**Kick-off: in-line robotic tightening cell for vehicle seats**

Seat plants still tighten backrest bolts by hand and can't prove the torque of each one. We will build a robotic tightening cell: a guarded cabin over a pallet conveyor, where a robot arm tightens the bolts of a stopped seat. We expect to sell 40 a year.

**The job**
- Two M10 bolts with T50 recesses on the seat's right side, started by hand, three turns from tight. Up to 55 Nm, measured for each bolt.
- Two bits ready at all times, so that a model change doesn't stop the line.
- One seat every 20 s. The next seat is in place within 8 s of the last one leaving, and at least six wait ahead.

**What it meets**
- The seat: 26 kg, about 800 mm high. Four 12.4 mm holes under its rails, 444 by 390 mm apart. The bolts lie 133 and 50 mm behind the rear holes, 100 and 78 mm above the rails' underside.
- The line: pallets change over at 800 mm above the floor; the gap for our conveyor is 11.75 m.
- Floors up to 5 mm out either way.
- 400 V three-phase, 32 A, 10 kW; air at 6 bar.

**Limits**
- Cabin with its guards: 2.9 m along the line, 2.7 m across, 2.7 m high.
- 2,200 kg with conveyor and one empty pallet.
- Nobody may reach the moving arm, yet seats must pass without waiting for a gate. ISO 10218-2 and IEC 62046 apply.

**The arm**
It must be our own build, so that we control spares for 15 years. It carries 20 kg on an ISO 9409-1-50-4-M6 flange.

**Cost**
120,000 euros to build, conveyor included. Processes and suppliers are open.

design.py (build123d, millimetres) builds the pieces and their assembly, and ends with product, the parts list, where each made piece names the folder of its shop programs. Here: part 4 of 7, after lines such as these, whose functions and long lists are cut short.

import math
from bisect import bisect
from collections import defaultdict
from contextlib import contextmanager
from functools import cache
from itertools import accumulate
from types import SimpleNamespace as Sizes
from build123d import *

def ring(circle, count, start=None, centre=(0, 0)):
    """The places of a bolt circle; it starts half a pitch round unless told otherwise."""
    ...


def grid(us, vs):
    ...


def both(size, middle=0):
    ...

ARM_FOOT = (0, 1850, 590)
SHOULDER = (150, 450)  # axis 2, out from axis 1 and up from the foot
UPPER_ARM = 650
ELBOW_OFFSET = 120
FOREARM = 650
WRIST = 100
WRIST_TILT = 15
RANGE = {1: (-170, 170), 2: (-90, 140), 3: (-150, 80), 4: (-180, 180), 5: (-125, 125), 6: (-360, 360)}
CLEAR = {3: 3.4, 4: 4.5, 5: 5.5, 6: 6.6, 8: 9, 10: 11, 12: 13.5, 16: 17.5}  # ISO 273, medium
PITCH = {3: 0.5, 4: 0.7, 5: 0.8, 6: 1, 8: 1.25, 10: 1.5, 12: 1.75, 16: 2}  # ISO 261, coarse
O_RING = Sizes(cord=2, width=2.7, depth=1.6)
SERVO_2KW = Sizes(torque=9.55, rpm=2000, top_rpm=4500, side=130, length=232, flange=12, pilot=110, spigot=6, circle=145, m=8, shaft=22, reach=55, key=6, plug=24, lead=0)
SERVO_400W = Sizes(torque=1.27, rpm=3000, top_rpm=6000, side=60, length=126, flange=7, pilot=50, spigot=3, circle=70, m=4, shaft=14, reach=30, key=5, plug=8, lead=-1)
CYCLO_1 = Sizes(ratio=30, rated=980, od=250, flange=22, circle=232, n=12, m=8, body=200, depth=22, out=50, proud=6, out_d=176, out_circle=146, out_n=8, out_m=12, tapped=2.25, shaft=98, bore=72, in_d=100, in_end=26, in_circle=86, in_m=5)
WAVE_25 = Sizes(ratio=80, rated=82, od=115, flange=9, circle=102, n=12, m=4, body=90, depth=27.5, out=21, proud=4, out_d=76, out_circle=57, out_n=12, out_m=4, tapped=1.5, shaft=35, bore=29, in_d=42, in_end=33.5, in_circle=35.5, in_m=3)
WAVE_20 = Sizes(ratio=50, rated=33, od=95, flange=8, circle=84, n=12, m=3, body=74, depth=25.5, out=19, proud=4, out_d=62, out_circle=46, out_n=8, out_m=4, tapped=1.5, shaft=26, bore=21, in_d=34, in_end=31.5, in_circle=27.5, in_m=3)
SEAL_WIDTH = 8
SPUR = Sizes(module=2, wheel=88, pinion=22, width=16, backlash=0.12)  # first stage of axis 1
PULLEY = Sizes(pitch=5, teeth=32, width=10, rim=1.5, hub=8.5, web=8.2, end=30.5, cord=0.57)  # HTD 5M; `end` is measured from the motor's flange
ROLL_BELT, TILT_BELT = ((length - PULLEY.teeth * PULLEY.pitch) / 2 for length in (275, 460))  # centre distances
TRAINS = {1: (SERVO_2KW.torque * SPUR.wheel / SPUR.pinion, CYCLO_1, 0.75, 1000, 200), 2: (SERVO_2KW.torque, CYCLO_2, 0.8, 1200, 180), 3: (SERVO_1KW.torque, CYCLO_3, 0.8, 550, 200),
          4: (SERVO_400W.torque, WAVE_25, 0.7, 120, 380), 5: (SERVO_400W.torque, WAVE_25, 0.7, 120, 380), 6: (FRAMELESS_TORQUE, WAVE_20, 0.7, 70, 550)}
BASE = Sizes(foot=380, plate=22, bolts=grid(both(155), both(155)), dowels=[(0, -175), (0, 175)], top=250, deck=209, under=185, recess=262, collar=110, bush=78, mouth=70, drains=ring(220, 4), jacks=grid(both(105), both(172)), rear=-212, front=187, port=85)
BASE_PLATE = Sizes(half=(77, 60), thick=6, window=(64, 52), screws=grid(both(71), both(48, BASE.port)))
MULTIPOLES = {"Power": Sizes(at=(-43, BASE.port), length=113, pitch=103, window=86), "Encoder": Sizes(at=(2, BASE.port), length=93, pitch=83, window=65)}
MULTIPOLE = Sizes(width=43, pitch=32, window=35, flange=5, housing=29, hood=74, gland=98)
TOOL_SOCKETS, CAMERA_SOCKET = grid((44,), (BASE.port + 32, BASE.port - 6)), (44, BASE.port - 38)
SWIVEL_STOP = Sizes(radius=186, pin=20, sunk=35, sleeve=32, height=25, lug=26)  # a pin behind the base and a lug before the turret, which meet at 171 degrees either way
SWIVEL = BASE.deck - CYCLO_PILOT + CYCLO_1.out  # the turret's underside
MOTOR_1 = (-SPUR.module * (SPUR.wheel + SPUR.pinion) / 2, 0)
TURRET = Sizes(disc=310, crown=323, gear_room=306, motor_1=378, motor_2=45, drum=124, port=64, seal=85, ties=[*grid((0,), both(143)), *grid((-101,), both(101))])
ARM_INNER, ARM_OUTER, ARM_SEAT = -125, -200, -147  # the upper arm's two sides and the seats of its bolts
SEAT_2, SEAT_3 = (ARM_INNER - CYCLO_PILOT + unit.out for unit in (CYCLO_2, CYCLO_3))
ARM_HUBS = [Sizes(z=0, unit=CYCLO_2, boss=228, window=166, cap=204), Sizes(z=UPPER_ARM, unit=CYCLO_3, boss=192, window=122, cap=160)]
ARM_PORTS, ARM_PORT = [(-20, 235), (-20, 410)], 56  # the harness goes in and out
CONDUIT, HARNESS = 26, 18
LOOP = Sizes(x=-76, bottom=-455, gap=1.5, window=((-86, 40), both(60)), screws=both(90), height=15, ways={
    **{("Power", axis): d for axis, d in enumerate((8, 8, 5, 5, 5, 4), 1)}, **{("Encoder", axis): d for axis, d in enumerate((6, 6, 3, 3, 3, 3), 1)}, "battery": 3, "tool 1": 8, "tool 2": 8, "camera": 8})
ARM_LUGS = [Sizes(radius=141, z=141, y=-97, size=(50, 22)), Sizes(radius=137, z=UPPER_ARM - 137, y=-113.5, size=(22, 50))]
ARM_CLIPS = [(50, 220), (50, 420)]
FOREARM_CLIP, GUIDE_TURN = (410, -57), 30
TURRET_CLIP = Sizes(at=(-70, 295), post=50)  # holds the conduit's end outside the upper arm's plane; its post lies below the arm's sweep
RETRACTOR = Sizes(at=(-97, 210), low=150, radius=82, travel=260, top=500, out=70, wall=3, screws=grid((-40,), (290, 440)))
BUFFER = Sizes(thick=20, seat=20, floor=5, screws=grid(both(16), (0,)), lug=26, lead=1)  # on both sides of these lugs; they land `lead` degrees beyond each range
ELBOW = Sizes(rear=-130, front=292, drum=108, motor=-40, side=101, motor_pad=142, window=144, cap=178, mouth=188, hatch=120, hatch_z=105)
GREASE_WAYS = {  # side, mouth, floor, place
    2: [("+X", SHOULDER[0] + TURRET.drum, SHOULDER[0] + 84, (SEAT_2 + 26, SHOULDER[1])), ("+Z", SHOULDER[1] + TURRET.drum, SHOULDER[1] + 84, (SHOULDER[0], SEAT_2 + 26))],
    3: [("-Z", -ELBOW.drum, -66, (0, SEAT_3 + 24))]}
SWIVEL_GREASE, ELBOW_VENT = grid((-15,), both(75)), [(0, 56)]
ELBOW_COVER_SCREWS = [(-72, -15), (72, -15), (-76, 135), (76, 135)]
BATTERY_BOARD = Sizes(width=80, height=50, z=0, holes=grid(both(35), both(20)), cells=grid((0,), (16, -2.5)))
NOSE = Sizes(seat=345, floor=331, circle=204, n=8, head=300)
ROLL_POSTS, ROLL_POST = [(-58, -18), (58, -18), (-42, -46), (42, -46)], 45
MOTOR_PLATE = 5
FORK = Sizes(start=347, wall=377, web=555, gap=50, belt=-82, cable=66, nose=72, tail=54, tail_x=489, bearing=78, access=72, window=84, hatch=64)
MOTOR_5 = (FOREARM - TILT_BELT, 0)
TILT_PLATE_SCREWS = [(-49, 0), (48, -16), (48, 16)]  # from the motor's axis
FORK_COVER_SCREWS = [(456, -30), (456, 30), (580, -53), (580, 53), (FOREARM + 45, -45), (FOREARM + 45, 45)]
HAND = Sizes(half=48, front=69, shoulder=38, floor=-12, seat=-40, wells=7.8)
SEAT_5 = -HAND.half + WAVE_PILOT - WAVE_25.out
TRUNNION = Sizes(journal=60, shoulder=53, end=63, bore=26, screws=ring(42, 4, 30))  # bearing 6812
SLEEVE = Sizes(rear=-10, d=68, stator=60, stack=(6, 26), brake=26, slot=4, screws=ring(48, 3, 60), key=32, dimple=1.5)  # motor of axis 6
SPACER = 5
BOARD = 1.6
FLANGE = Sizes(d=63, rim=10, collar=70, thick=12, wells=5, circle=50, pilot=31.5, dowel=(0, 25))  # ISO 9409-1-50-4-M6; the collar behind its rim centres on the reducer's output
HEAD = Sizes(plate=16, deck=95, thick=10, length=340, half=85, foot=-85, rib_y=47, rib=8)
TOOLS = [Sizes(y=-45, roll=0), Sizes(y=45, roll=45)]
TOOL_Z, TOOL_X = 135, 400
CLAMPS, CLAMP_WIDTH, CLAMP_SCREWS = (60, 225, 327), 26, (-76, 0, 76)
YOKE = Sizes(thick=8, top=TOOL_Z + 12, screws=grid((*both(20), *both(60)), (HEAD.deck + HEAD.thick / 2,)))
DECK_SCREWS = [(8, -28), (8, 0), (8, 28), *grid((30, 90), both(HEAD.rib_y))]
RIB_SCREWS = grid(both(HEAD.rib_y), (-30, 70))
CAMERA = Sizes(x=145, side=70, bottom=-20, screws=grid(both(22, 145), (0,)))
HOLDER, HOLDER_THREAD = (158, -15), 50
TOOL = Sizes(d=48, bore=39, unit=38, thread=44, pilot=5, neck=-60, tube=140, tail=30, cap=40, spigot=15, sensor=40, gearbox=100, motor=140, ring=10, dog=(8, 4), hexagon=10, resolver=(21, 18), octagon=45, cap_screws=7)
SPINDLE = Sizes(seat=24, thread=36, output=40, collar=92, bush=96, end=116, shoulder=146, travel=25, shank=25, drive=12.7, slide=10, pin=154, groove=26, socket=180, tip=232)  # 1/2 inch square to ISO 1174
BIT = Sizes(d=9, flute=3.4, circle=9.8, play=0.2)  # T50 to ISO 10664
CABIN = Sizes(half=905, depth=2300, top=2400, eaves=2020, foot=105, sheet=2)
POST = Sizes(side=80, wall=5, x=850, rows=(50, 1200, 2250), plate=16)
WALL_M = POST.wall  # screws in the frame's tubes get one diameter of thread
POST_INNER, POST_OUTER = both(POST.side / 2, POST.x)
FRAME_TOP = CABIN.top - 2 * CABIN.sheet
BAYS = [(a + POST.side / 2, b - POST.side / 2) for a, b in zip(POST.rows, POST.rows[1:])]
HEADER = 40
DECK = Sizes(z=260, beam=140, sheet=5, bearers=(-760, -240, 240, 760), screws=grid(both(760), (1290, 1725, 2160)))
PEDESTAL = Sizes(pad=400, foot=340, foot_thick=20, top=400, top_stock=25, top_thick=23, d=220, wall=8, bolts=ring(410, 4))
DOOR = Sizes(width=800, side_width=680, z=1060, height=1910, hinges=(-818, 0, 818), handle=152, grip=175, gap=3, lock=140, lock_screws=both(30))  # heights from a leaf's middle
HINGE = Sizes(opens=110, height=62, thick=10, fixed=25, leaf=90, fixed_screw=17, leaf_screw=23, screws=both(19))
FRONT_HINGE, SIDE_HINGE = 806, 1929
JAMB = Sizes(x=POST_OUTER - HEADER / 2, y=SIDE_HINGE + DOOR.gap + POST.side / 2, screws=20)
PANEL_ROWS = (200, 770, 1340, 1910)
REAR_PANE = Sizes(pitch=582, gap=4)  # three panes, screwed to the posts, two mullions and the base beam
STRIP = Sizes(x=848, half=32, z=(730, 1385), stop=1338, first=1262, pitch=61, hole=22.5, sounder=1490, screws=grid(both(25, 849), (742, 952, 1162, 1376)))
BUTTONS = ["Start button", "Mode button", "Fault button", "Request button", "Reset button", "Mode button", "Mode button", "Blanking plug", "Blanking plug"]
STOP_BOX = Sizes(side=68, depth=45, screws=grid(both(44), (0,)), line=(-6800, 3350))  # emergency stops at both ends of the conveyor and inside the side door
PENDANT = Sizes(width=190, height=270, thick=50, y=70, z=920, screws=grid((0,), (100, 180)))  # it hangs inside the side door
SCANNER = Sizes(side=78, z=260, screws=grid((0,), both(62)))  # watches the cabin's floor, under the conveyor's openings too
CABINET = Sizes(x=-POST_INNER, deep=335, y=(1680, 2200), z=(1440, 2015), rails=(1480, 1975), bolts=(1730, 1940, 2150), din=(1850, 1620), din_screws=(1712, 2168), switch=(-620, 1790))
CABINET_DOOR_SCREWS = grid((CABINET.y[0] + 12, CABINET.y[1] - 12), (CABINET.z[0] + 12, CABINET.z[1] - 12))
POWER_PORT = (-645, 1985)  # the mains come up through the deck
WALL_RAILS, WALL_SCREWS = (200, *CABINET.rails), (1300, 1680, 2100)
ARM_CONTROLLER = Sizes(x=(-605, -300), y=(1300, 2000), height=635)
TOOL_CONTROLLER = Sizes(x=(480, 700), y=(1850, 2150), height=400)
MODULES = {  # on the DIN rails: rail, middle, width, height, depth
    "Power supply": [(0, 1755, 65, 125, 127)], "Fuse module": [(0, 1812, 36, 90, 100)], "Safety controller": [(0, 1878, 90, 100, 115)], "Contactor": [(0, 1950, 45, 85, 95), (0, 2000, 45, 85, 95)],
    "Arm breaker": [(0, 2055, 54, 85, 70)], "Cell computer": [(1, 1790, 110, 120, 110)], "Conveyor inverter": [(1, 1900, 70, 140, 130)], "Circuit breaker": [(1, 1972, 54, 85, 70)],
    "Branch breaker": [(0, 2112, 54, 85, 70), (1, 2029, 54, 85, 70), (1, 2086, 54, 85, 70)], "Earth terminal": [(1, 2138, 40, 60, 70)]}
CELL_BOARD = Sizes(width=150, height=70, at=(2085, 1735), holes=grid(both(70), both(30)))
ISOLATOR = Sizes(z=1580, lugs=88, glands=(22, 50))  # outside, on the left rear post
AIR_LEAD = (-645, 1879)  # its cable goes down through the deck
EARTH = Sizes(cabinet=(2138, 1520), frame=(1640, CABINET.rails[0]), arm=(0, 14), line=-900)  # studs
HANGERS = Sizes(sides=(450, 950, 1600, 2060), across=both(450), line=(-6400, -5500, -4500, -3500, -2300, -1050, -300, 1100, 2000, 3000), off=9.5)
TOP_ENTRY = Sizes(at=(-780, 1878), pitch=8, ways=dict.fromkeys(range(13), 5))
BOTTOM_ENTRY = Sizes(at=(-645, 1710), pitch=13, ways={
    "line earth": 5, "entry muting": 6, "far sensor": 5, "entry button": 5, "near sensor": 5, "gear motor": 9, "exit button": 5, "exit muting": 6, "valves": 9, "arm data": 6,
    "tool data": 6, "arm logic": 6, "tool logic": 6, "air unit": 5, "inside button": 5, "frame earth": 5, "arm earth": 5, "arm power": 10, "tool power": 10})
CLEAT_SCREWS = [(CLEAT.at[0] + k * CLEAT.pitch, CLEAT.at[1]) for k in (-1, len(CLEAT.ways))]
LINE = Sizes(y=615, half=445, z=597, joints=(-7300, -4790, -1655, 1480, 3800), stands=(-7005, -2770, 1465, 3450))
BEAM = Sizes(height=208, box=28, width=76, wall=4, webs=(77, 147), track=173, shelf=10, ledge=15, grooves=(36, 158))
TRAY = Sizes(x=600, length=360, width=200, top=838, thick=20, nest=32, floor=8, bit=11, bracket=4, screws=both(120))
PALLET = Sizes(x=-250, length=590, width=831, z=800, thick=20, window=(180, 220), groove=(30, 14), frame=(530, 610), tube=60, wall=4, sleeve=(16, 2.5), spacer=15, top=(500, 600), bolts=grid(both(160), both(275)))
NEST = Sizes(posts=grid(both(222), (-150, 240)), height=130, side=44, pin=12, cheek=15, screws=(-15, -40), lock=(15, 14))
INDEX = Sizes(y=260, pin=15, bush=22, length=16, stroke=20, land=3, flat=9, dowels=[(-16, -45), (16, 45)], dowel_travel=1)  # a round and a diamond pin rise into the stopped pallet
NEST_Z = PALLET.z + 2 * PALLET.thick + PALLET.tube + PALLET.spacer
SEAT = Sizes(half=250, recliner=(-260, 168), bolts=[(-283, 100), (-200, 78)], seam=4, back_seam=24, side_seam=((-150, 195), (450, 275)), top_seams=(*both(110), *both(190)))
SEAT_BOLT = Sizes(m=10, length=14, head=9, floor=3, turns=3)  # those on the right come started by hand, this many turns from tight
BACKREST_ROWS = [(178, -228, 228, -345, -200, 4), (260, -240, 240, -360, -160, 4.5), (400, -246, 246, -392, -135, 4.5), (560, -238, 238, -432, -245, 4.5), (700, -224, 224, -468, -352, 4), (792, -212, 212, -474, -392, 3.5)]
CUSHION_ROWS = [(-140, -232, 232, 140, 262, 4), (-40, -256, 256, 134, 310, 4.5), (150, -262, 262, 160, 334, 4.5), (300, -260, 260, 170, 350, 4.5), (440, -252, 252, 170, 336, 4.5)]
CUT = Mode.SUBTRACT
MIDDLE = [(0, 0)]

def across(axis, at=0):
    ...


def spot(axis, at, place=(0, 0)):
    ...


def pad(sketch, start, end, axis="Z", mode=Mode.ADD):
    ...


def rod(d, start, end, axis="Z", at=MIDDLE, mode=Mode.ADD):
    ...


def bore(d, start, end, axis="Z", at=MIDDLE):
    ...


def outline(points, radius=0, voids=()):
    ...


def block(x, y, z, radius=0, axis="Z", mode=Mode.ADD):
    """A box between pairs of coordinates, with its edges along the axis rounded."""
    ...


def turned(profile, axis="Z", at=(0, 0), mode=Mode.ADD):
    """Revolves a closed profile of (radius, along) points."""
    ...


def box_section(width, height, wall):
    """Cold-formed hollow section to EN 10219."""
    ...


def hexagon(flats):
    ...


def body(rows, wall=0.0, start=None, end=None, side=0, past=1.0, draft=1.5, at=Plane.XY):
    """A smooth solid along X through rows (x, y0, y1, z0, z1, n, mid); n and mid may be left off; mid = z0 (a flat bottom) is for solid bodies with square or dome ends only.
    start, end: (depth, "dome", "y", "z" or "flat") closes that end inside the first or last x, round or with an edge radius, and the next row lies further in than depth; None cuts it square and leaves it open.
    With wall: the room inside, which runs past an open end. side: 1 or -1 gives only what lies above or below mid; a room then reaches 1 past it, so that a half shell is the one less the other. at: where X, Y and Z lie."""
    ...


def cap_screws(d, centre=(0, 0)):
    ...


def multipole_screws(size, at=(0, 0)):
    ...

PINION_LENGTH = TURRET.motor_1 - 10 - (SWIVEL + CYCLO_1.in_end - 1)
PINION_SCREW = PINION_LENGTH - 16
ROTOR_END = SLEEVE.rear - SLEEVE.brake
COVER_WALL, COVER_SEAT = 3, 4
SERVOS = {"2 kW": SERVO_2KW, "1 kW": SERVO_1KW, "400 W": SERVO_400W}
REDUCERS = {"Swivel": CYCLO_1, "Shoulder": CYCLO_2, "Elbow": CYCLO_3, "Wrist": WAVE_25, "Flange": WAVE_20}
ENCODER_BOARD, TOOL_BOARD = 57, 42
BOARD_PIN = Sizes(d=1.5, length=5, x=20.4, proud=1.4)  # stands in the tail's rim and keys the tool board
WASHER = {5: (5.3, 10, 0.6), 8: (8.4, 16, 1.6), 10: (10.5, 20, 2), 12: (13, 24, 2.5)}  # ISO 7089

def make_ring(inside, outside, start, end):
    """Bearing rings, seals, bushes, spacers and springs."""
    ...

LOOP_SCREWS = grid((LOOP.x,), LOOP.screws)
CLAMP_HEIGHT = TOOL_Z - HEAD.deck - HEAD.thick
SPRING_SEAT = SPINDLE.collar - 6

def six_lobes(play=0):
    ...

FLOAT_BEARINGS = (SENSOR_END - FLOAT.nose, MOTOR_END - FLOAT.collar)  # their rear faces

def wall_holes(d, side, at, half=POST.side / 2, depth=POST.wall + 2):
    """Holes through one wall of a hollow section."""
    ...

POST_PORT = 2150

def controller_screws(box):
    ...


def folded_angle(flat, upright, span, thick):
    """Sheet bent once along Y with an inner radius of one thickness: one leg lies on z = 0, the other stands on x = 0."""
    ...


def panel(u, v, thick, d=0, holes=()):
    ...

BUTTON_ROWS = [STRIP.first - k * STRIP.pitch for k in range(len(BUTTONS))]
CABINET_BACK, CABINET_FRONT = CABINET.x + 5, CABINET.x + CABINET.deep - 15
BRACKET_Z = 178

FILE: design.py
@cache
def make_tray_bracket():
    with BuildPart() as bracket:
        folded_angle(TRAY.width - 30, 65, both(TRAY.length / 2 - 25), TRAY.bracket)
        bore(TRAY.bit + 3, 0, TRAY.bracket, at=TRAY_NESTS)
        bore(CLEAR[6], 0, 4, at=grid((TRAY.width / 2,), TRAY.screws))
        bore(CLEAR[6], 0, 4, "X", grid(TRAY.screws, (TRAY.top - TRAY.thick - LINE.z - BRACKET_Z,)))
    return bracket.part


TRAY_NESTS = grid(both(50, TRAY.width / 2), (-135, -45, 45, 135))


@cache
def make_socket_tray():
    with BuildPart() as tray:
        block((0, TRAY.width), both(TRAY.length / 2), (0, TRAY.thick), 10)
        bore(TRAY.nest, TRAY.floor, TRAY.thick, at=TRAY_NESTS)
        bore(TRAY.bit, 0, TRAY.floor, at=TRAY_NESTS)  # spare sockets stand drive end up, with their bits hanging through
        bore(6, 0, TRAY.thick, at=grid((TRAY.width / 2,), TRAY.screws))
    return tray.part


# ---------------------------------------------------------------- The pallet and the seat on it
@cache
def make_pallet_deck():
    with BuildPart() as deck:
        block(both(PALLET.length / 2), both(PALLET.width / 2), (0, PALLET.thick), 15)
        block(*map(both, PALLET.window), (0, PALLET.thick), 30, mode=CUT)
        # A stop rises again in the window, leaves by this groove, and catches the next deck although the two butt
        block((-PALLET.length / 2, 0), both(PALLET.groove[0] / 2), (0, PALLET.groove[1]), mode=CUT)
        bore(10, 0, PALLET.thick, at=PALLET.bolts)
        bore(INDEX.bush, 0, PALLET.thick, at=grid((0,), both(INDEX.y)))
    return deck.part


@cache
def make_pallet_bar():
    with BuildPart() as bar:
        pad(box_section(PALLET.tube, PALLET.tube, PALLET.wall), *both(PALLET.frame[0] / 2), "X")
        bore(PALLET.sleeve[0] + 0.3, *both(PALLET.tube), at=[(x, 0) for x, _ in PALLET.bolts[::2]])
    return bar.part


@cache
def make_pallet_sleeve():
    d, wall = PALLET.sleeve
    return make_ring(d - 2 * wall, d, *both(PALLET.tube / 2))  # keeps the bolt from crushing the bar


TIE_WINDOWS = [(both(45, x), (-21, -3)) for x in both(68)]


@cache
def make_pallet_tie():
    with BuildPart() as tie:
        pad(box_section(PALLET.tube, PALLET.tube, PALLET.wall), *both(PALLET.frame[1] / 2 - PALLET.tube), "X")
        for u, v in TIE_WINDOWS:
            block(u, (-PALLET.tube, 0), v, 6, "Y", CUT)
    return tie.part


@cache
def make_data_tag():
    return panel(both(25), both(10), 4)


@cache
def make_pallet_spacer():
    return panel(both(PALLET.top[0] / 2 - 25), both(22), PALLET.spacer, CLEAR[10], [(x, 0) for x, _ in PALLET.bolts[::2]])


@cache
def make_nest_plate():
    with BuildPart() as plate:
        block(both(PALLET.top[0] / 2), both(PALLET.top[1] / 2), (0, PALLET.thick), 10)
        block(both(160), both(200), (0, PALLET.thick), 30, mode=CUT)
        bore(CLEAR[10], 0, PALLET.thick, at=PALLET.bolts + NEST.posts)
    return plate.part


@cache
def make_nest_post():
    with BuildPart() as post:
        block(both(NEST.side / 2), both(NEST.side / 2), (0, NEST.height), 3)
        bore(10, 0, 28)
        bore(NEST.pin, NEST.height - 20, NEST.height)
        for z, depth in zip(NEST.screws, (14, NEST.side)):
            wall_holes(6, "-X", [(0, NEST.height + z)], NEST.side / 2, depth)
    return post.part


PLUNGER = Sizes(m=10, pitch=1, thread=17, pin=5)


@cache
def make_nest_cheek():
    with BuildPart() as cheek:  # its plunger enters the seat's rail and keeps the tightening torque from tipping the seat
        block(both(28), (-52, 28), (0, NEST.cheek), 5)
        bore(CLEAR[6], 0, NEST.cheek, at=grid((0,), NEST.screws))
        bore(PLUNGER.m, 0, NEST.cheek, at=[NEST.lock])
    return cheek.part


@cache
def make_index_plunger():
    with BuildPart() as plunger:  # drawn as one piece with its pin out
        rod(PLUNGER.pin, -PLUNGER.thread - PLUNGER.pin, 0)
        rod(PLUNGER.m, -PLUNGER.thread, 0)
        pad(hexagon(13), 0, 6)
        turned([(0, 6), (5.5, 6), (5.5, 16), (10.5, 20), (10.5, 24), (8, 26), (0, 26)])
    return plunger.part


@cache
def make_seat_frame():
    half, (y, z) = SEAT.half, SEAT.recliner
    with BuildPart() as frame:
        for side in (-1, 1):
            block(both(19.5, side * NEST.posts[-1][0]), (-235, 340), (0, 38), 4, "Y")
            block((side * (half - 42), side * (half - 12)), (-260, 290), (36, 62), 4, "Y")
            pad(outline([(-300, 30), (-170, 42), (110, 72), (300, 92), (315, 160), (130, 152), (-150, 132), (-215, 215), (-320, 215)], 22), side * (half - 14), side * half, "X")
            pad(outline([(-150, 66), (95, 94), (95, 126), (-150, 108)], 12), side * (half - 6), side * half, "X", CUT)
            rod(92, side * half, side * (half + 16), "X", [(y, z)])
            rod(56, side * half, side * (half + 26), "X", [(y, z), (150, 118)])
        rod(34, *both(half - 5), "X", [(y - 25, z - 5), (-255, 62), (250, 118)])
        block(both(half - 5), (-250, -150), (98, 122), 6, "X")
        block(both(half - 5), (-60, 260), (128, 168), 6, "X")  # seat pan
        rod(48, -150, -60, "X", [(-255, 52)])
        rod(48, 90, 170, "X", [(-255, 52)])
        bore(NEST.pin + 0.4, 0, 22, at=NEST.posts)
        for x, y in NEST.posts:
            bore(PLUNGER.pin + 1, *both(22, x), "X", [(y + math.copysign(NEST.lock[0], x), NEST.lock[1])])
        for side in (-1, 1):
            bore(10, side * (half - 14), side * half, "X", SEAT.bolts)
    return frame.part


@cache
def make_backrest():
    ends = dict(start=(35, "flat"), end=(55, "flat"), draft=0, at=Plane.ZX)
    rim = [(rear + SEAT.back_seam, z) for z, _, _, rear, *_ in BACKREST_ROWS]
    rim = [(rim[0][0], rim[0][1] - 10), *rim[1:-1], (rim[-1][0], rim[-1][1] + 10)]
    with BuildPart() as seam:
        pad(outline([*rim, *((y + SEAT.seam, z) for y, z in reversed(rim))]), *both(300), "X")
        add(body(BACKREST_ROWS, SEAT.seam, **ends), mode=CUT)
    with BuildPart() as back:
        add(body(BACKREST_ROWS, **ends))
        add(seam.part, mode=CUT)
    return back.part


@cache
def make_cushion():
    ends = dict(start=(40, "flat"), end=(50, "flat"), draft=0, at=Plane((0, 0, 0), (0, 1, 0), (0, 0, 1)))
    (y0, z0), (y1, z1) = SEAT.side_seam
    with BuildPart() as seams:
        pad(outline([(y0, z0), (y1, z1), (y1, z1 + SEAT.seam), (y0, z0 + SEAT.seam)]), *both(300), "X")
        for x in SEAT.top_seams:
            pad(outline([(y0, z0), (y1, z1), (y1, 400), (y0, 400)]), *both(SEAT.seam / 2, x), "X")
        add(body(CUSHION_ROWS, SEAT.seam, **ends), mode=CUT)
    with BuildPart() as cushion:
        add(body(CUSHION_ROWS, **ends))
        add(seams.part, mode=CUT)
    return cushion.part


@cache
def make_seat_bolt():
    with BuildPart() as bolt:
        r = SEAT_BOLT.m / 2
        turned([(0, -SEAT_BOLT.length), (r, -SEAT_BOLT.length), (r, 0), (11, 0), (11, 2), (8, 3), (8, SEAT_BOLT.head), (0, SEAT_BOLT.head)])
        pad(six_lobes(BIT.play), SEAT_BOLT.floor, SEAT_BOLT.head, mode=CUT)
    return bolt.part


# ---------------------------------------------------------------- Fitting: where each copy stands, what it moves with, and in which order it goes on
AT, BODIES, JOINS, STEPS = defaultdict(list), defaultdict(list, frame=[]), [], [[]]
JOINTS, COUPLES, DRIVES, STOPS, SPRINGS = [], [], [], [], []
FLOOR = Location()
FLIP = Rot(180, 0, 0)


def point(frame, place=(0, 0, 0)):
    return [round(v, 3) for v in (frame * Pos(*place)).position]


def heading(frame, way):
    way = spot(way[1], int(way[0] + "1")) if isinstance(way, str) else Vector(way).normalized()
    return [round(v, 6) for v in (frame * Pos(way)).position - frame.position]


def facing(side, at=0, place=(0, 0)):
    """A place whose Z points to that side."""
    plane = across(side[1], at)
    return Plane(spot(side[1], at, place), plane.x_dir, spot(side[1], int(side[0] + "1"))).location


def copy(piece, body, place):
    AT[piece].append(place)
    BODIES[body].append(f"{piece}-{len(AT[piece])}")
    return BODIES[body][-1]


def step(names, frame, way, travel):
    STEPS[-1].append({"put": names, "from": heading(frame, way), "travel": travel} if travel else {"put": names, "in_place": way})
    return names


def put(piece, body, place, way="+Z", travel=60, **joins):
    """One copy, coming from `way` in its own axes, with its joins to copies that are there."""
    name = step([copy(piece, body, place)], place, way, travel)[0]
    for kind, others in joins.items():
        JOINS.extend([name, other, kind] for other in ([others] if isinstance(others, str) else others))
    return name


def put_unit(place, parts, way="+Z", travel=100):
    """The parts of one bought unit, as {piece: body}."""
    return step([copy(piece, body, place) for piece, body in parts.items()], place, way, travel)


def put_row(piece, body, frame, side, seat, places, travel=30):
    return step([copy(piece, body, frame * facing(side, seat, place)) for place in places], frame, side, travel)


def screws(m, length, body, frame, side, seat, places, kind="Cap", well=0):
    """Screws whose heads look to `side` and bear at `seat`, `well` deep inside. Those of arm, head and shafts get thread locker, which no join lists"""
    return put_row(f"{kind} screw M{m}x{length}", body, frame, side, seat, places, length + 2 + well)


def come_round(*moves):
    """The last step comes to its straight way in round a corner."""
    last = STEPS[-1][-1]
    travel = last.pop("travel")
    last["path"] = [[round(travel * v, 3) for v in last.pop("from")], *map(list, moves)]


@contextmanager
def bench(name, frame, way, travel):
    """What is built aside first and then goes on as one."""
    STEPS.append([])
    yield
    built = STEPS.pop()
    STEPS[-1].append({"group": name, "steps": built})
    step([f"@{name}"], frame, way, travel)


def joint(name, on, moves, frame, way="+Z", kind="hinge", **words):
    JOINTS.append({"name": name, "type": kind, "on": on, "moves": moves, "at": point(frame), "axis": heading(frame, way), **words})


def geared(name, on, frame, drive, between, way="+Z", **words):
    """A body that spins on its own hinge and follows another joint."""
    joint(name, on, name, frame, way)
    COUPLES.append({"follows": name, "drive": drive, "between": between, **words})


ON_BASE = Pos(ARM_FOOT) * Rot(0, 0, -90)
ON_UPPER_ARM = ON_BASE * Pos(SHOULDER[0], 0, SHOULDER[1])
ON_ELBOW = ON_UPPER_ARM * Pos(0, 0, UPPER_ARM)
ON_FOREARM = ON_ELBOW * Pos(0, 0, ELBOW_OFFSET)
ON_WRIST = ON_FOREARM * Pos(FOREARM, 0, 0) * Rot(0, WRIST_TILT, 0)
ON_HEAD = ON_WRIST * Pos(WRIST, 0, 0)
ON_TOOLS = [ON_HEAD * Pos(TOOL_X, tool.y, TOOL_Z) * Rot(tool.roll, 0, 0) * Rot(0, 90, 0) for tool in TOOLS]
ON_LINE = Pos(0, LINE.y, 0)
ON_PALLET = Pos(PALLET.x, LINE.y, 0)
ON_SEAT = ON_PALLET * Pos(0, 0, NEST_Z + NEST.height)
RUN_DOWN = SEAT_BOLT.turns * PITCH[SEAT_BOLT.m]
ON_DOORS = {"left door": Pos(-FRONT_HINGE, 0, DOOR.z), "right door": Pos(FRONT_HINGE, 0, DOOR.z) * Rot(0, 180, 0),
            "side door": Pos(POST_OUTER + HINGE.thick, SIDE_HINGE, DOOR.z) * Rot(0, 0, 90) * Rot(0, 180, 0)}
ALONG_Y = Rot(0, 0, 90)


def fit_foot(piece, m, place, underside):
    with bench(f"{piece.lower()} {len(AT[piece]) + 1}", place, "-Z", 40):
        put(piece, "frame", place)
        put(f"Nut M{m}", "frame", place * facing("-Z", underside), "-Z")


def fit_frame():
    """MAG fillet welds. Frame and pedestal are coated after welding, though each piece lists that coat as its own"""
    posts, plates = {}, []
    for side in (-1, 1):
        kinds = ("Front left post" if side < 0 else "Front right post", 0), ("Middle post", 180), ("Rear post", 90)
        for row, (piece, turn) in enumerate(kinds):
            place = Pos(side * POST.x, POST.rows[row])
            posts[side, row] = put(piece, "frame", place * Rot(0, 0, turn * (side < 0)))
            put("Post plate", "frame", place * Pos(0, 0, CABIN.foot), "-Z", 20, weld=posts[side, row])
            plates.append(place)
    low, eaves, top = DECK.z - DECK.beam / 2, CABIN.eaves + HEADER / 2, FRAME_TOP - POST.side / 2
    beams = [put("Base beam", "frame", Pos(0, POST.rows[row], low), weld=[posts[-1, row], posts[1, row]]) for row in (1, 2)]
    bearers = [put("Deck bearer", "frame", Pos(x, 0, low) * ALONG_Y, travel=200, weld=beams) for x in DECK.bearers]
    put("Pedestal pad", "frame", Pos(0, ARM_FOOT[1], DECK.z - PEDESTAL.foot_thick), weld=bearers[1:3])
    for row in (0, 2):
        for piece, z in (("Cross header", eaves), ("Cross rail", top)):
            put(piece, "frame", Pos(0, POST.rows[row], z), "-Y", 100, weld=[posts[-1, row], posts[1, row]])
    for side, (row, bay) in grid((-1, 1), ((0, "Front"), (1, "Rear"))):
        for piece, z in (("rail", top), ("header", eaves)):
            lintel = put(f"{bay} side {piece}", "frame", Pos(side * POST.x, 0, z) * ALONG_Y, "-Y", 100, weld=[posts[side, row], posts[side, row + 1]])
    put("Roof beam", "frame", Pos(0, CABIN.depth / 2, CABIN.top - CABIN.sheet - HEADER / 2), weld=[posts[-1, 1], posts[1, 1]])
    jamb = put("Jamb", "frame", Pos(JAMB.x, JAMB.y), "+X", weld=lintel)
    put("Jamb tie", "frame", Pos(JAMB.x - 6, 0, CABIN.foot + POST.plate + HEADER / 2) * ALONG_Y, "-Y", weld=[jamb, posts[1, 2]])
    for x in both(REAR_PANE.pitch / 2):
        put("Rear mullion", "frame", Plane((x, POST.rows[2] + (POST.side - HEADER) / 2, 0), (0, 0, 1), (0, 1, 0)).location, weld=[beams[1], "Cross header-2"])
    for z in WALL_RAILS:
        put("Wall rail", "frame", Pos(CABINET.x - HEADER / 2, 0, z) * ALONG_Y, "+Y", 100, weld=[posts[-1, 1], posts[-1, 2]])
    for place in plates:
        fit_foot("Post foot", 16, place, CABIN.foot)
    put("Post grommet", "frame", facing("+Y", BAYS[0][0] - POST.wall, (POST.x, POST_PORT)), snap=posts[1, 0])
    deck = put("Deck plate", "frame", Pos(0, 0, DECK.z))
    put("Post grommet", "frame", facing("+Z", DECK.z, AIR_LEAD), snap=deck)
    put("Cable gland", "frame", facing("+Z", DECK.z + DECK.sheet, POWER_PORT))
    put("Lock nut M25", "frame", facing("-Z", DECK.z, POWER_PORT))
    screws(WALL_M, 10, "frame", FLOOR, "+Z", DECK.z + DECK.sheet, DECK.screws, "Button")
    under_arm = Pos(ARM_FOOT[:2]) * Rot(0, 0, -90)
    with bench("pedestal", FLOOR, "+Z", 100):
        foot = put("Pedestal foot", "frame", under_arm * Pos(0, 0, DECK.z))
        column = put("Pedestal column", "frame", under_arm, weld=foot)
        plate = put("Pedestal top", "frame", under_arm * Pos(0, 0, ARM_FOOT[2] - PEDESTAL.top_thick), weld=column)
    screws(16, 40, "frame", under_arm, "+Z", DECK.z + PEDESTAL.foot_thick, PEDESTAL.bolts)
    for x, y in BASE.dowels:
        put("Dowel 10x36", "frame", ON_BASE * Pos(x, y, -20), press=plate)
    put("Loop cleat", "frame", ON_BASE)
    screws(6, 25, "frame", ON_BASE, "+Z", LOOP.height, LOOP_SCREWS)


def fit_reducer(name, place, case_on, output_on, input_on, way="+Z"):
    return put_unit(place, {f"{name} reducer case": case_on, f"{name} reducer output": output_on, f"{name} reducer input": input_on}, way, 130)


def fit_servo(size, axis, body, place, length):
    """A servo motor on four screws; gives its stator and rotor."""
    motor = SERVOS[size]
    parts = put_unit(place, {f"{size} stator": body, f"{size} rotor": f"rotor {axis}", f"{size} brake": body, f"{size} encoder": body}, "-Z", motor.reach + 10)
    screws(motor.m, length, body, place, "-Z", -motor.flange, ring(motor.circle, 4))
    return parts[:2]


def drive(axis, on, moves, frame, way, motor):
    torque, unit, efficiency, peak, speed = TRAINS[axis]
    joint(f"axis {axis}", on, moves, frame, way, range=[end - WRIST_TILT * (axis == 5) for end in RANGE[axis]])
    DRIVES.append({"joint": f"axis {axis}", "by": motor, "rated": min(int(torque * unit.ratio * efficiency), unit.rated), "peak": peak, "speed": speed, "brake": True})


def fit_cycloid(name, place, case_on, output_on, input_on):
    unit = REDUCERS[name]
    put(f"O-ring {unit.body}", case_on, place * Pos(0, 0, -O_RING.depth / 2))
    parts = fit_reducer(name, place, case_on, output_on, input_on)
    screws(unit.m, 35 if unit.flange > 18 else 30, case_on, place, "+Z", unit.flange, ring(unit.circle, unit.n))
    return parts


ON_MOTOR = {1: ON_BASE * Pos(*MOTOR_1, TURRET.motor_1) * Rot(0, 180, 0), 2: ON_UPPER_ARM * facing("-Y", TURRET.motor_2) * Rot(0, 0, 90), 3: ON_ELBOW * facing("-Y", ELBOW.motor) * Rot(0, 0, 90),
            4: ON_FOREARM * facing("+X", NOSE.floor - ROLL_POST - MOTOR_PLATE, (0, -ROLL_BELT)) * Rot(0, 0, -90), 5: ON_FOREARM * facing("-Y", FORK.belt, MOTOR_5) * Rot(0, 0, 90)}


def fit_base_connectors():
    outside = BASE.rear - BASE_PLATE.thick
    with bench("connector plate", ON_BASE, "-X", 60):
        put("Connector plate", "frame", ON_BASE * facing("+X", outside))
        for piece, nut, places in (("Round connector", "Lock nut M25", TOOL_SOCKETS), ("Camera connector", "Lock nut M16", [CAMERA_SOCKET])):
            put_row(piece, "frame", ON_BASE, "-X", outside, places)
            put_row(nut, "frame", ON_BASE, "+X", BASE.rear, places)
        for name, size in MULTIPOLES.items():
            put_row(f"{name} connector", "frame", ON_BASE, "-X", outside, [size.at])
            screws(4, 10, "frame", ON_BASE, "-X", outside - MULTIPOLE.flange, multipole_screws(size, size.at))
    screws(5, 16, "frame", ON_BASE, "-X", outside, BASE_PLATE.screws)


def fit_axis_1():
    place, motor, unit = ON_BASE * facing("-Z", SWIVEL), ON_MOTOR[1], CYCLO_1
    with bench("swivel", FLOOR, "+Z", 100):
        turret = put("Turret", "turret", ON_BASE)
        put("Swivel cable clamp", "turret", ON_BASE * Pos(0, 0, TURRET.crown - 1), press=turret)
        put("Tube seal", "turret", ON_BASE * Pos(0, 0, TURRET.gear_room), "-Z", 80, press=turret)
        put_row("Grease plug", "turret", ON_BASE, "+Z", TURRET.crown - 3, SWIVEL_GREASE, 14)
        put(f"O-ring {unit.body}", "turret", place * Pos(0, 0, -O_RING.depth / 2))
        with bench("swivel reducer", place, "+Z", 100):
            _, output, shaft = fit_reducer("Swivel", place, "turret", "frame", "centre gear")
            wheel = put("Centre gear", "centre gear", ON_BASE * Pos(0, 0, SWIVEL + unit.in_end))
            screws(unit.in_m, 25, "centre gear", place, "-Z", -unit.in_end - SPUR.width, ring(unit.in_circle, 6))
        screws(unit.m, 35, "turret", place, "+Z", unit.flange, ring(unit.circle, unit.n))
        put("Base cable tube", "frame", ON_BASE * Pos(0, 0, SWIVEL - unit.out), "-Z", 110, glue=output)  # its collar is clamped, with flange sealant
        put("Edge bush", "frame", ON_BASE * Pos(0, 0, SWIVEL - unit.out - 3), "-Z")
        base = put("Base", "frame", ON_BASE, "-Z")
        screws(unit.out_m, 40, "frame", ON_BASE, "-Z", BASE.under, ring(unit.out_circle, unit.out_n))
    screws(16, 45, "frame", ON_BASE, "+Z", BASE.plate, BASE.bolts)
    stop = ON_BASE * Pos(-SWIVEL_STOP.radius, 0, BASE.top)
    pin = put("Dowel 20x60", "frame", stop * Pos(0, 0, -SWIVEL_STOP.sunk), travel=SWIVEL_STOP.sunk + 2, press=base)
    come_round((0, 60, 0))
    put("Stop sleeve", "frame", stop, travel=SWIVEL_STOP.height + 1, press=pin)
    come_round((0, 60, 0))
    fit_base_connectors()
    put(f"O-ring {SERVO_2KW.pilot}", "turret", motor * Pos(0, 0, O_RING.depth / 2), "-Z")
    with bench("swivel motor", FLOOR, "+Z", 120):
        stator, rotor, *_ = put_unit(motor, {"2 kW stator": "turret", "2 kW rotor": "rotor 1", "2 kW brake": "turret", "2 kW encoder": "turret"})
        on_pinion = motor * Pos(0, 0, 10 + PINION_LENGTH) * FLIP
        pinion = put("Swivel pinion", "rotor 1", on_pinion, "-Z")
        screws(6, 8, "rotor 1", on_pinion, "-X", -SERVO_2KW.shaft / 2 - 8, [(0, PINION_SCREW)], "Set")
    screws(8, 25, "turret", motor, "-Z", -SERVO_2KW.flange, ring(SERVO_2KW.circle, 4))
    drive(1, "frame", "turret", ON_BASE * Pos(0, 0, SWIVEL), "+Z", [stator, rotor])
    geared("centre gear", "turret", place, "axis 1", [shaft, output], "-Z", ratio=unit.ratio, unit=True)
    geared("rotor 1", "turret", motor, "centre gear", [pinion, wheel], "-Z", ratio=-SPUR.wheel / SPUR.pinion)
    return turret


def fit_drum(axis, name, casting, body, link, frame, seat, size, screw):
    """Seal, reducer, motor and grease plugs in the drum of the turret or the elbow."""
    unit, place = REDUCERS[name], frame * facing("-Y", seat) * Rot(0, 0, 90)
    put("Shaft seal", body, place * Pos(0, 0, -unit.depth - 2 - SEAL_WIDTH), press=casting)
    _, output, shaft = fit_cycloid(name, place, body, "upper arm", f"rotor {axis}")
    motor = fit_servo(size, axis, body, ON_MOTOR[axis], screw)
    geared(f"rotor {axis}", body, place, f"axis {axis}", [shaft, output], ratio=unit.ratio, unit=True)
    for side, mouth, _, at in GREASE_WAYS[axis]:
        put("Grease plug", body, link * facing(side, mouth, at) * Pos(0, 0, -2), travel=14)
    return motor


def fit_hub(hub, length, cap):
    m, bolts = hub.unit.out_m, ring(hub.unit.out_circle, hub.unit.out_n, centre=(0, hub.z))
    put_row(f"Washer M{m}", "upper arm", ON_UPPER_ARM, "-Y", ARM_SEAT, bolts, 60)
    screws(m, length, "upper arm", ON_UPPER_ARM, "-Y", ARM_SEAT - WASHER[m][2], bolts)
    put(cap, "upper arm", ON_UPPER_ARM * facing("-Y", ARM_OUTER, (0, hub.z)))
    screws(4, 12, "upper arm", ON_UPPER_ARM, "-Y", ARM_OUTER - COVER_SEAT, cap_screws(hub.cap, (0, hub.z)))


def fit_axes_2_and_3(turret):
    motor = fit_drum(2, "Shoulder", turret, "turret", ON_BASE, ON_UPPER_ARM, SEAT_2, "2 kW", 25)
    drive(2, "turret", "upper arm", ON_UPPER_ARM * Pos(0, SEAT_2, 0), "+Y", motor)
    with bench("upper arm", ON_UPPER_ARM, "-Y", 60):
        arm = put("Upper arm", "upper arm", ON_UPPER_ARM)
        for place in ARM_PORTS:
            put("Harness clamp", "upper arm", ON_UPPER_ARM * facing("+Y", ARM_INNER, place), press=arm)
        for lug, (side, x) in grid(ARM_LUGS, (("-X", -BUFFER.seat), ("+X", BUFFER.seat))):
            place = ON_UPPER_ARM * facing(side, x, (lug.y, lug.z)) * Rot(0, 0, 90 * (lug.size[0] < lug.size[1]))
            put("Stop buffer", "upper arm", place, travel=12)
            screws(5, 16, "upper arm", place, "+Z", BUFFER.floor, BUFFER.screws, well=BUFFER.thick)
    fit_hub(ARM_HUBS[0], 40, "Shoulder cap")
    for place in ARM_CLIPS:
        put("Conduit clip", "upper arm", ON_UPPER_ARM * facing("-Y", ARM_OUTER, place))
    put("Conduit retractor", "upper arm", ON_UPPER_ARM * facing("-Y", ARM_OUTER))
    screws(8, 20, "upper arm", ON_UPPER_ARM, "-Y", ARM_OUTER - 8, RETRACTOR.screws, well=RETRACTOR.out + CONDUIT)
    put("Clip post", "turret", ON_BASE * facing("-Y", ARM_OUTER + TURRET_CLIP.post, TURRET_CLIP.at))
    put("Conduit clip", "turret", ON_BASE * facing("-Y", ARM_OUTER, TURRET_CLIP.at) * ALONG_Y)
    with bench("elbow", ON_ELBOW, "+Y", 60):
        housing = put("Elbow housing", "elbow", ON_ELBOW)
        motor = fit_drum(3, "Elbow", housing, "elbow", ON_ELBOW, ON_ELBOW, SEAT_3, "1 kW", 25)
        put_row("Grease plug", "elbow", ON_ELBOW, "+Y", ELBOW.motor, ELBOW_VENT, 200)
    drive(3, "upper arm", "elbow", ON_ELBOW * Pos(0, SEAT_3, 0), "+Y", motor)
    fit_hub(ARM_HUBS[1], 35, "Elbow cap")
    put("Motor cap", "elbow", ON_ELBOW * facing("+Y", ELBOW.side))
    screws(4, 12, "elbow", ON_ELBOW, "+Y", ELBOW.side + COVER_SEAT, cap_screws(ELBOW.cap))
    fit_board("Battery board", "elbow", ON_ELBOW * facing("-X", ELBOW.rear), BATTERY_BOARD.holes, 12)
    put("Elbow cover", "elbow", ON_ELBOW, "-X")
    screws(4, 12, "elbow", ON_ELBOW, "-X", ELBOW.rear - COVER_SEAT, ELBOW_COVER_SCREWS, well=180)


def fit_board(piece, body, place, holes, length, travel=60):
    put_row("Board spacer", body, place, "+Z", 0, holes)
    put(piece, body, place * Pos(0, 0, SPACER), travel=travel)
    screws(3, length, body, place, "+Z", SPACER + BOARD, holes)


def fit_reducer_pulley(place, body):
    seat = place * Pos(0, 0, -WAVE_25.in_end) * FLIP
    pulley = put("Reducer pulley", body, seat, travel=20)
    screws(3, 12, body, seat, "+Z", PULLEY.web, ring(WAVE_25.in_circle, 6))
    return pulley


def fit_belt_motor(axis, body, plate, place):
    put(plate, body, place)
    motor = fit_servo("400 W", axis, body, ON_MOTOR[axis], 12)
    seat = ON_MOTOR[axis] * Pos(0, 0, PULLEY.end - PULLEY.width - 2 * PULLEY.rim)
    pulley = put("Motor pulley", f"rotor {axis}", seat, travel=30)
    screws(4, 6, f"rotor {axis}", seat, "-X", -SERVO_400W.shaft / 2 - 6, [(0, -PULLEY.hub / 2)], "Set")
    return motor, pulley


def fit_belt(axis, name, body, place, shaft, output, driven, driving):
    belt = put(f"{name.title()} belt", body, place * Pos(0, 0, -WAVE_25.in_end) * FLIP * Rot(0, 0, 90 if axis == 4 else 180), "wound", 0)  # a closed belt: laid between the flanges of the motor's pulley, then slid onto the plain one
    geared(f"{name} input", body, place, f"axis {axis}", [shaft, output], ratio=-WAVE_25.ratio, unit=True)
    geared(f"rotor {axis}", body, ON_MOTOR[axis], f"{name} input", [driving, driven], "+Z" if axis == 4 else "-Z", belt=belt)

def fit_axis_4():
    axial, place = ON_FOREARM * facing("+X"), ON_FOREARM * facing("+X", NOSE.seat)
    with bench("roll drive", axial, "+Z", 160):
        put("Roll housing", "elbow", axial)
        _, output, shaft = fit_reducer("Wrist", place, "elbow", "forearm", "roll input")
        screws(4, 20, "elbow", place, "+Z", WAVE_25.flange, ring(WAVE_25.circle, WAVE_25.n))
        driven = fit_reducer_pulley(place, "roll input")
        put_row("Motor post", "elbow", axial, "-Z", NOSE.floor, ROLL_POSTS)
        with bench("roll motor", axial, "-Z", 60):
            motor, driving = fit_belt_motor(4, "elbow", "Roll motor plate", ON_MOTOR[4] * Rot(0, 0, 90))
        drive(4, "elbow", "forearm", place, "+Z", motor)
        fit_belt(4, "roll", "elbow", place, shaft, output, driven, driving)
        screws(5, 12, "elbow", axial, "-Z", NOSE.floor - ROLL_POST - MOTOR_PLATE, ROLL_POSTS)
    screws(6, 20, "elbow", axial, "+Z", NOSE.head, ring(NOSE.circle, NOSE.n))
    put("Roll cable tube", "forearm", place * Pos(0, 0, WAVE_25.out) * FLIP, "-Z", 90)
    arm = put("Forearm", "forearm", ON_FOREARM, "+X")
    screws(WAVE_25.out_m, 16, "forearm", axial, "+Z", FORK.wall, ring(WAVE_25.out_circle, WAVE_25.out_n), well=350)
    put("Access plug", "forearm", axial * Pos(0, 0, FORK.web), press=arm)
    put("Conduit guide", "forearm", ON_FOREARM * facing("-Z", FOREARM_CLIP[1], (FOREARM_CLIP[0], 0)) * Rot(0, 0, GUIDE_TURN))
    return arm


def fit_axis_5(arm):
    centre = ON_FOREARM * Pos(FOREARM, 0, 0)
    place, turned_out = centre * facing("+Y", SEAT_5), ON_WRIST * facing("+Y", SEAT_5)
    parts = [copy("Wrist reducer case", "forearm", place), copy("Wrist reducer output", "wrist", turned_out), copy("Wrist reducer input", "tilt input", place)]
    _, output, shaft = step(parts, place, "-Z", 80)
    screws(4, 16, "forearm", place, "-Z", 0, ring(WAVE_25.circle, WAVE_25.n))
    driven = fit_reducer_pulley(place, "tilt input")
    wrist = copy("Wrist body", "wrist", ON_WRIST)
    STEPS[-1].insert(-4, {"put": [wrist], "from": heading(ON_WRIST, "+X"), "travel": 160})  # into the fork, before the reducer
    screws(WAVE_25.out_m, 10, "wrist", ON_WRIST, "+Y", HAND.seat, ring(WAVE_25.out_circle, WAVE_25.out_n), well=120)
    side = ON_WRIST * facing("+Y") * Rot(0, 0, 30)
    pin = put("Trunnion", "wrist", side)
    screws(4, 25, "wrist", side, "+Z", TRUNNION.end, TRUNNION.screws)
    inner, outer = put_unit(side * Pos(0, 0, TRUNNION.shoulder), {"Tilt bearing inner": "wrist", "Tilt bearing outer": "forearm"})
    JOINS.extend([[inner, pin, "press"], [outer, arm, "glue"]])
    with bench("tilt motor", centre, "-Y", 170):
        motor, driving = fit_belt_motor(5, "forearm", "Tilt motor plate", ON_MOTOR[5] * Rot(0, 0, -90))
    come_round((0, -300, 0))
    drive(5, "forearm", "wrist", place, "+Z", motor)
    fit_belt(5, "tilt", "forearm", place, shaft, output, driven, driving)
    screws(4, 12, "forearm", ON_MOTOR[5] * Rot(0, 0, -90), "+Z", MOTOR_PLATE, TILT_PLATE_SCREWS)
    for piece, cover in (("Belt cover", facing("-Y", FORK.belt)), ("Cable cover", facing("+Y", FORK.cable))):
        put(piece, "forearm", ON_FOREARM * cover)
        screws(4, 12, "forearm", ON_FOREARM * cover, "+Z", COVER_SEAT, FORK_COVER_SCREWS, well=40)


def fit_axis_6():
    axial, place = ON_WRIST * facing("+X"), ON_WRIST * facing("+X", HAND.front)
    with bench("flange drive", axial, "+Z", 130):
        _, output, wave = fit_reducer("Flange", place, "wrist", "head", "rotor 6")
        shaft = put("Rotor shaft", "rotor 6", axial, "-Z")
        screws(3, 8, "rotor 6", place, "-Z", -WAVE_20.in_end - 4, ring(WAVE_20.in_circle, 6))
        rotor = put("Flange rotor", "rotor 6", axial, "-Z", 80, glue=shaft)
        with bench("flange stator", axial, "-Z", 100):
            sleeve = put("Motor sleeve", "wrist", axial)
            stator = put("Flange stator", "wrist", axial, glue=sleeve)
        inner, outer = put_unit(axial * Pos(0, 0, SLEEVE.rear), {"Rotor bearing inner": "rotor 6", "Rotor bearing outer": "wrist"}, "-Z")
        _, disc = put_unit(axial, {"Flange brake": "wrist", "Flange brake disc": "rotor 6"}, "-Z")
        JOINS.extend([[inner, shaft, "press"], [outer, sleeve, "glue"], [disc, shaft, "glue"]])
        put("Encoder magnet", "rotor 6", axial * Pos(0, 0, ROTOR_END - 2.5), "-Z", glue=shaft)
        put_row("Board spacer", "wrist", axial, "-Z", ROTOR_END, SLEEVE.screws)
        put("Encoder board", "wrist", axial * Pos(0, 0, ROTOR_END - SPACER - BOARD), "-Z")
        screws(3, 40, "wrist", axial, "-Z", ROTOR_END - SPACER - BOARD, SLEEVE.screws)
    screws(3, 16, "wrist", place, "+Z", WAVE_20.flange, ring(WAVE_20.circle, WAVE_20.n))
    screws(4, 10, "wrist", ON_WRIST, "+Z", SLEEVE.d / 2 - SLEEVE.dimple + 10, [(SLEEVE.key, 0)], "Set")
    flange = ON_HEAD * facing("+X")
    put("Tool flange", "head", flange)
    screws(4, 12, "head", flange, "+Z", -FLANGE.wells, ring(WAVE_20.out_circle, WAVE_20.out_n))
    drive(6, "wrist", "head", place, "+Z", [stator, rotor])
    geared("rotor 6", "wrist", place, "axis 6", [wave, output], ratio=-WAVE_20.ratio, unit=True)


def fit_nutrunner(number, place):
    """Housings and sleeve are screwed home against their shoulders with thread locker, which no join lists"""
    rotor, carrier, spindle, slide = (f"{name} {number}" for name in ("tool rotor", "carrier", "spindle", "holder"))
    down, tubes = place * Rot(0, 90, 0), [place * Pos(0, 0, TOOL.neck - k * TOOL.tube) for k in range(3)]
    _, pinion, wheel = step([copy("Angle head case", "head", place), copy("Bevel pinion", carrier, place), copy("Bevel wheel", spindle, down)], place, "+Z", 60)
    put("Torque transducer", "head", place, "-Z")
    put("Gear housing", "head", tubes[0], "-Z", 70)
    put("Tool housing", "head", tubes[1], "-Z")
    with bench(f"tool motor {number}", place, "-Z", 320):
        parts = put_unit(place, {"Tool stator": "head", "Tool rotor": rotor, "Planet carrier": carrier, "Planet ring": "head", "Tool resolver": "head"})
        for z, way, journal in zip(FLOAT_BEARINGS, ("+Z", "-Z"), (parts[3], parts[0])):
            inner, _ = put_unit(place * Pos(0, 0, z), {"Float bearing inner": "head", "Float bearing outer": "head"}, way)
            JOINS.append([inner, journal, "press"])
    tail = put("Tool tail", "head", tubes[2], "-Z")
    cap = tubes[2] * Pos(0, 0, -TOOL.tail - TOOL.ring)
    put("Signal ring", "head", cap, "-Z")
    put("Board pin", "head", cap * Pos(BOARD_PIN.x, 0, -TOOL.spigot - BOARD_PIN.proud), "-Z", press=tail)
    put("Tool board", "head", cap * Pos(0, 0, -TOOL.spigot - BOARD), "-Z")
    with bench(f"tool cap {number}", cap, "-Z", 60):
        put("Tool cap", "head", cap)
        put("Angled connector", "head", cap * Pos(0, 0, -TOOL.cap) * Rot(0, 0, -TOOLS[number - 1].roll) * FLIP)
        put(f"O-ring {TOOL_BOARD - 2 * O_RING.cord}", "head", cap * Pos(0, 0, -TOOL.spigot - BOARD - O_RING.depth / 2))
    for side, y in zip(("-Y", "+Y"), both(TOOL.d / 2)):
        screws(3, 6, "head", cap, side, y, [(0, -TOOL.cap_screws)], "Button")
    spring = put("Holder spring", spindle, down * Pos(0, 0, SPINDLE.output))
    holder = put("Socket holder", slide, down, travel=80)
    with bench(f"sleeve {number}", down, "+Z", 150):
        sleeve = put("Spindle sleeve", "head", down * Pos(0, 0, SPINDLE.seat) * FLIP)
        bush = put("Spindle bush", "head", down, press=sleeve)
    put("Bit socket", slide, down)
    put("Socket pin", slide, down * facing("+X", -SPINDLE.groove / 2, (0, SPINDLE.pin)), travel=32)
    put(f"O-ring {SPINDLE.groove}", slide, down * Pos(0, 0, SPINDLE.pin), "opened", 0)
    joint(spindle, "head", spindle, down)
    DRIVES.append({"joint": spindle, "by": parts[:2], "rated": 20, "peak": 55, "speed": 3600, "brake": False})
    geared(carrier, "head", place, spindle, [pinion, wheel], ratio=1.5, unit=True)
    geared(rotor, "head", place, carrier, parts[1:3], ratio=20, unit=True)
    joint(slide, spindle, slide, down, "-Z", "slide", range=[0, SPINDLE.travel])
    STOPS.extend([{"joint": slide, "at": 0, "between": [holder, bush]}, {"joint": slide, "at": SPINDLE.travel, "between": [holder, wheel]}])
    SPRINGS.append({"copy": spring, "from": [spindle, point(down, (0, 0, SPINDLE.output))], "to": [slide, point(down, (0, 0, SPRING_SEAT))]})


def fit_head():
    face, top = ON_HEAD * facing("+X"), HEAD.deck + HEAD.thick
    with bench("head plate", face, "+Z", 40):
        plate = put("Head plate", "head", face)
        put("Centring bush", "head", face, "-Z", glue=plate)
        put("Dowel 6x20", "head", face * Pos(*FLANGE.dowel, -7), "-Z", press=plate)
        put("Conduit holder", "head", face * Pos(*HOLDER, HEAD.plate) * FLIP, "-Z")
        put("Lock nut M50", "head", face * Pos(HOLDER) * FLIP)
        for y in both(HEAD.rib_y):
            put("Head rib", "head", ON_HEAD * facing("-Y", y), "+X")
        screws(4, 25, "head", face, "-Z", 0, RIB_SCREWS)
    screws(6, 25, "head", face, "+Z", HEAD.plate, ring(FLANGE.circle, 4))
    put("Carrier plate", "head", ON_HEAD * Pos(0, 0, HEAD.deck))
    screws(6, 20, "head", ON_HEAD, "+Z", top, DECK_SCREWS[:3])
    screws(4, 20, "head", ON_HEAD, "+Z", top, DECK_SCREWS[3:])
    put_unit(ON_HEAD, {"Camera": "head", "Ring light": "head"}, "-Z")
    screws(6, 20, "head", ON_HEAD, "+Z", top, CAMERA.screws)
    put("Tool yoke", "head", face * Pos(0, 0, HEAD.length))
    screws(4, 16, "head", face, "+Z", HEAD.length + YOKE.thick, YOKE.screws)
    stations = [ON_HEAD * facing("+X", x, (0, TOOL_Z)) for x in CLAMPS]
    for station in stations:
        put("Tool clamp", "head", station * Rot(0, 0, 180), "-Y")
    for number, place in enumerate(ON_TOOLS, 1):
        with bench(f"nutrunner {number}", ON_HEAD, "+Z", 60):
            fit_nutrunner(number, place)
    for station in stations:
        put("Tool clamp", "head", station, "+Y")
    screws(6, 70, "head", ON_HEAD, "+Z", TOOL_Z + CLAMP_HEIGHT, grid(CLAMPS, CLAMP_SCREWS))


EARTH_LUGS = {}


def fit_earth(name, place, length=8):
    """A stud of its own, on bare metal."""
    EARTH_LUGS[name] = place
    put("Earth lug", "frame", place, travel=20)
    put("Toothed washer", "frame", place * Pos(0, 0, 1), travel=20)
    screws(5, length, "frame", place, "+Z", 1 + WASHER[5][2], MIDDLE, "Button")


def fit_hanger(place, length=8):
    put("Cable hanger", "frame", place, travel=25)
    screws(5, length, "frame", place, "+Z", 3, MIDDLE, "Button", 60)


def fit_supplies():
    deck, post, level = Pos(0, 0, DECK.z + DECK.sheet), Pos(-POST_OUTER, POST.rows[2]), CABIN.eaves + HEADER / 2
    put("Cable cleat", "frame", deck)
    screws(WALL_M, 20, "frame", deck, "+Z", 15, CLEAT_SCREWS)
    put("Supply isolator", "frame", post * Pos(0, 0, ISOLATOR.z), "-X")
    screws(WALL_M, 8, "frame", post, "-X", -3, grid((0,), both(ISOLATOR.lugs, ISOLATOR.z)), "Button")
    for z in PANEL_ROWS[:3]:
        fit_hanger(post * facing("-X", 0, (0, z)) * Rot(0, 0, -90))
    upright = facing("-Y", 0, (0, level))
    for side, y in grid((-1, 1), HANGERS.sides):
        fit_hanger(Pos(side * POST_INNER, y) * Rot(0, 0, -90 * side) * upright)
    for x, (y, turn) in grid(HANGERS.across, ((BAYS[0][0], 180), (BAYS[1][1], 0))):
        fit_hanger(Pos(x, y) * Rot(0, 0, turn) * upright)
    fit_earth("frame", facing("+X", CABINET.x, EARTH.frame) * Rot(0, 0, -90))
    fit_earth("arm", ON_BASE * facing("-X", BASE.rear, EARTH.arm) * Rot(0, 0, 180))


def fit_controls():
    for piece, box in (("Arm controller", ARM_CONTROLLER), ("Tightening controller", TOOL_CONTROLLER)):
        put(piece, "frame", Pos(0, 0, DECK.z + DECK.sheet), travel=15)
        screws(WALL_M, 10, "frame", FLOOR, "+Z", DECK.z + DECK.sheet + 4, controller_screws(box), "Button")
    cabinet = put("Switch cabinet", "frame", FLOOR, "+X")
    put("Top entry plate", "frame", facing("+Z", CABINET.z[1], TOP_ENTRY.at), travel=20, snap=cabinet)
    put("Bottom entry plate", "frame", facing("-Z", CABINET.z[0], BOTTOM_ENTRY.at) * Rot(0, 0, -90), travel=20, snap=cabinet)
    put("Cable gland", "frame", facing("-Z", CABINET.z[0], POWER_PORT))
    put("Lock nut M25", "frame", facing("+Z", CABINET.z[0] + 1.5, POWER_PORT), travel=30)
    come_round((CABINET.deep, 0, 0))
    screws(WALL_M, 10, "frame", FLOOR, "+X", CABINET_BACK, grid(CABINET.bolts, CABINET.rails), well=CABINET.deep)
    fit_earth("cabinet", facing("+X", CABINET_BACK, EARTH.cabinet) * Rot(0, 0, 90))
    rails = put_row("DIN rail", "frame", FLOOR, "+X", CABINET_BACK, grid((0,), CABINET.din), CABINET.deep)
    screws(5, 8, "frame", FLOOR, "+X", CABINET_BACK + 1, grid(CABINET.din_screws, CABINET.din), "Button")
    for piece, places in MODULES.items():
        for row, y, *_ in places:
            put(piece, "frame", facing("+X", CABINET_BACK, (y, CABINET.din[row])), travel=CABINET.deep, snap=rails[row])
    fit_board("Cell board", "frame", facing("+X", CABINET_BACK, CELL_BOARD.at), CELL_BOARD.holes, 12, CABINET.deep)
    put("Main switch", "frame", facing("-Y", CABINET.y[0], CABINET.switch))
    put("Lock nut M22", "frame", facing("+Y", CABINET.y[0] + 1.5, CABINET.switch), travel=50)
    come_round((CABINET.deep, 0, 0))
    put("Cabinet door", "frame", FLOOR, "+X")
    screws(6, 25, "frame", FLOOR, "+X", CABINET.x + CABINET.deep, CABINET_DOOR_SCREWS)
    post = POST.rows[0] - POST.side / 2
    front, stop = post - CABIN.sheet, facing("-Y", post - CABIN.sheet, (STRIP.x, STRIP.stop))
    with bench("button strip", FLOOR, "-Y", 60):
        put("Button plate", "frame", facing("-Y", post))
        collar, knob = put_unit(stop, {"Stop collar": "frame", "Stop mushroom": "emergency stop"})
        for piece, z in zip(BUTTONS, BUTTON_ROWS):
            put(piece, "frame", facing("-Y", front, (STRIP.x, z)))
        put_row("Lock nut M22", "frame", FLOOR, "+Y", post, grid((STRIP.x,), (STRIP.stop, *BUTTON_ROWS)), 60)
    screws(4, 8, "frame", FLOOR, "-Y", front, STRIP.screws, "Button")
    put("Sounder", "frame", facing("-Y", post, (STRIP.x, STRIP.sounder)))
    joint("emergency stop", "frame", "emergency stop", stop, "-Z", "slide", range=[0, 4], holds_by=[collar, knob])


ON_STOP_BOXES = {"inside button": facing("-X", POST_INNER, (POST.rows[2], STRIP.stop)) * Rot(0, 0, -90),
                 **{f"{end} button": facing("-Y", LINE.y - LINE.half, (x, LINE.z + BEAM.webs[1])) for end, x in zip(("entry", "exit"), STOP_BOX.line)}}
ON_PENDANT = Plane((POST_INNER, POST.rows[2], PENDANT.z), (0, -1, 0), (-1, 0, 0)).location
ON_SCANNER = Pos(POST.x, BAYS[0][0], SCANNER.z)
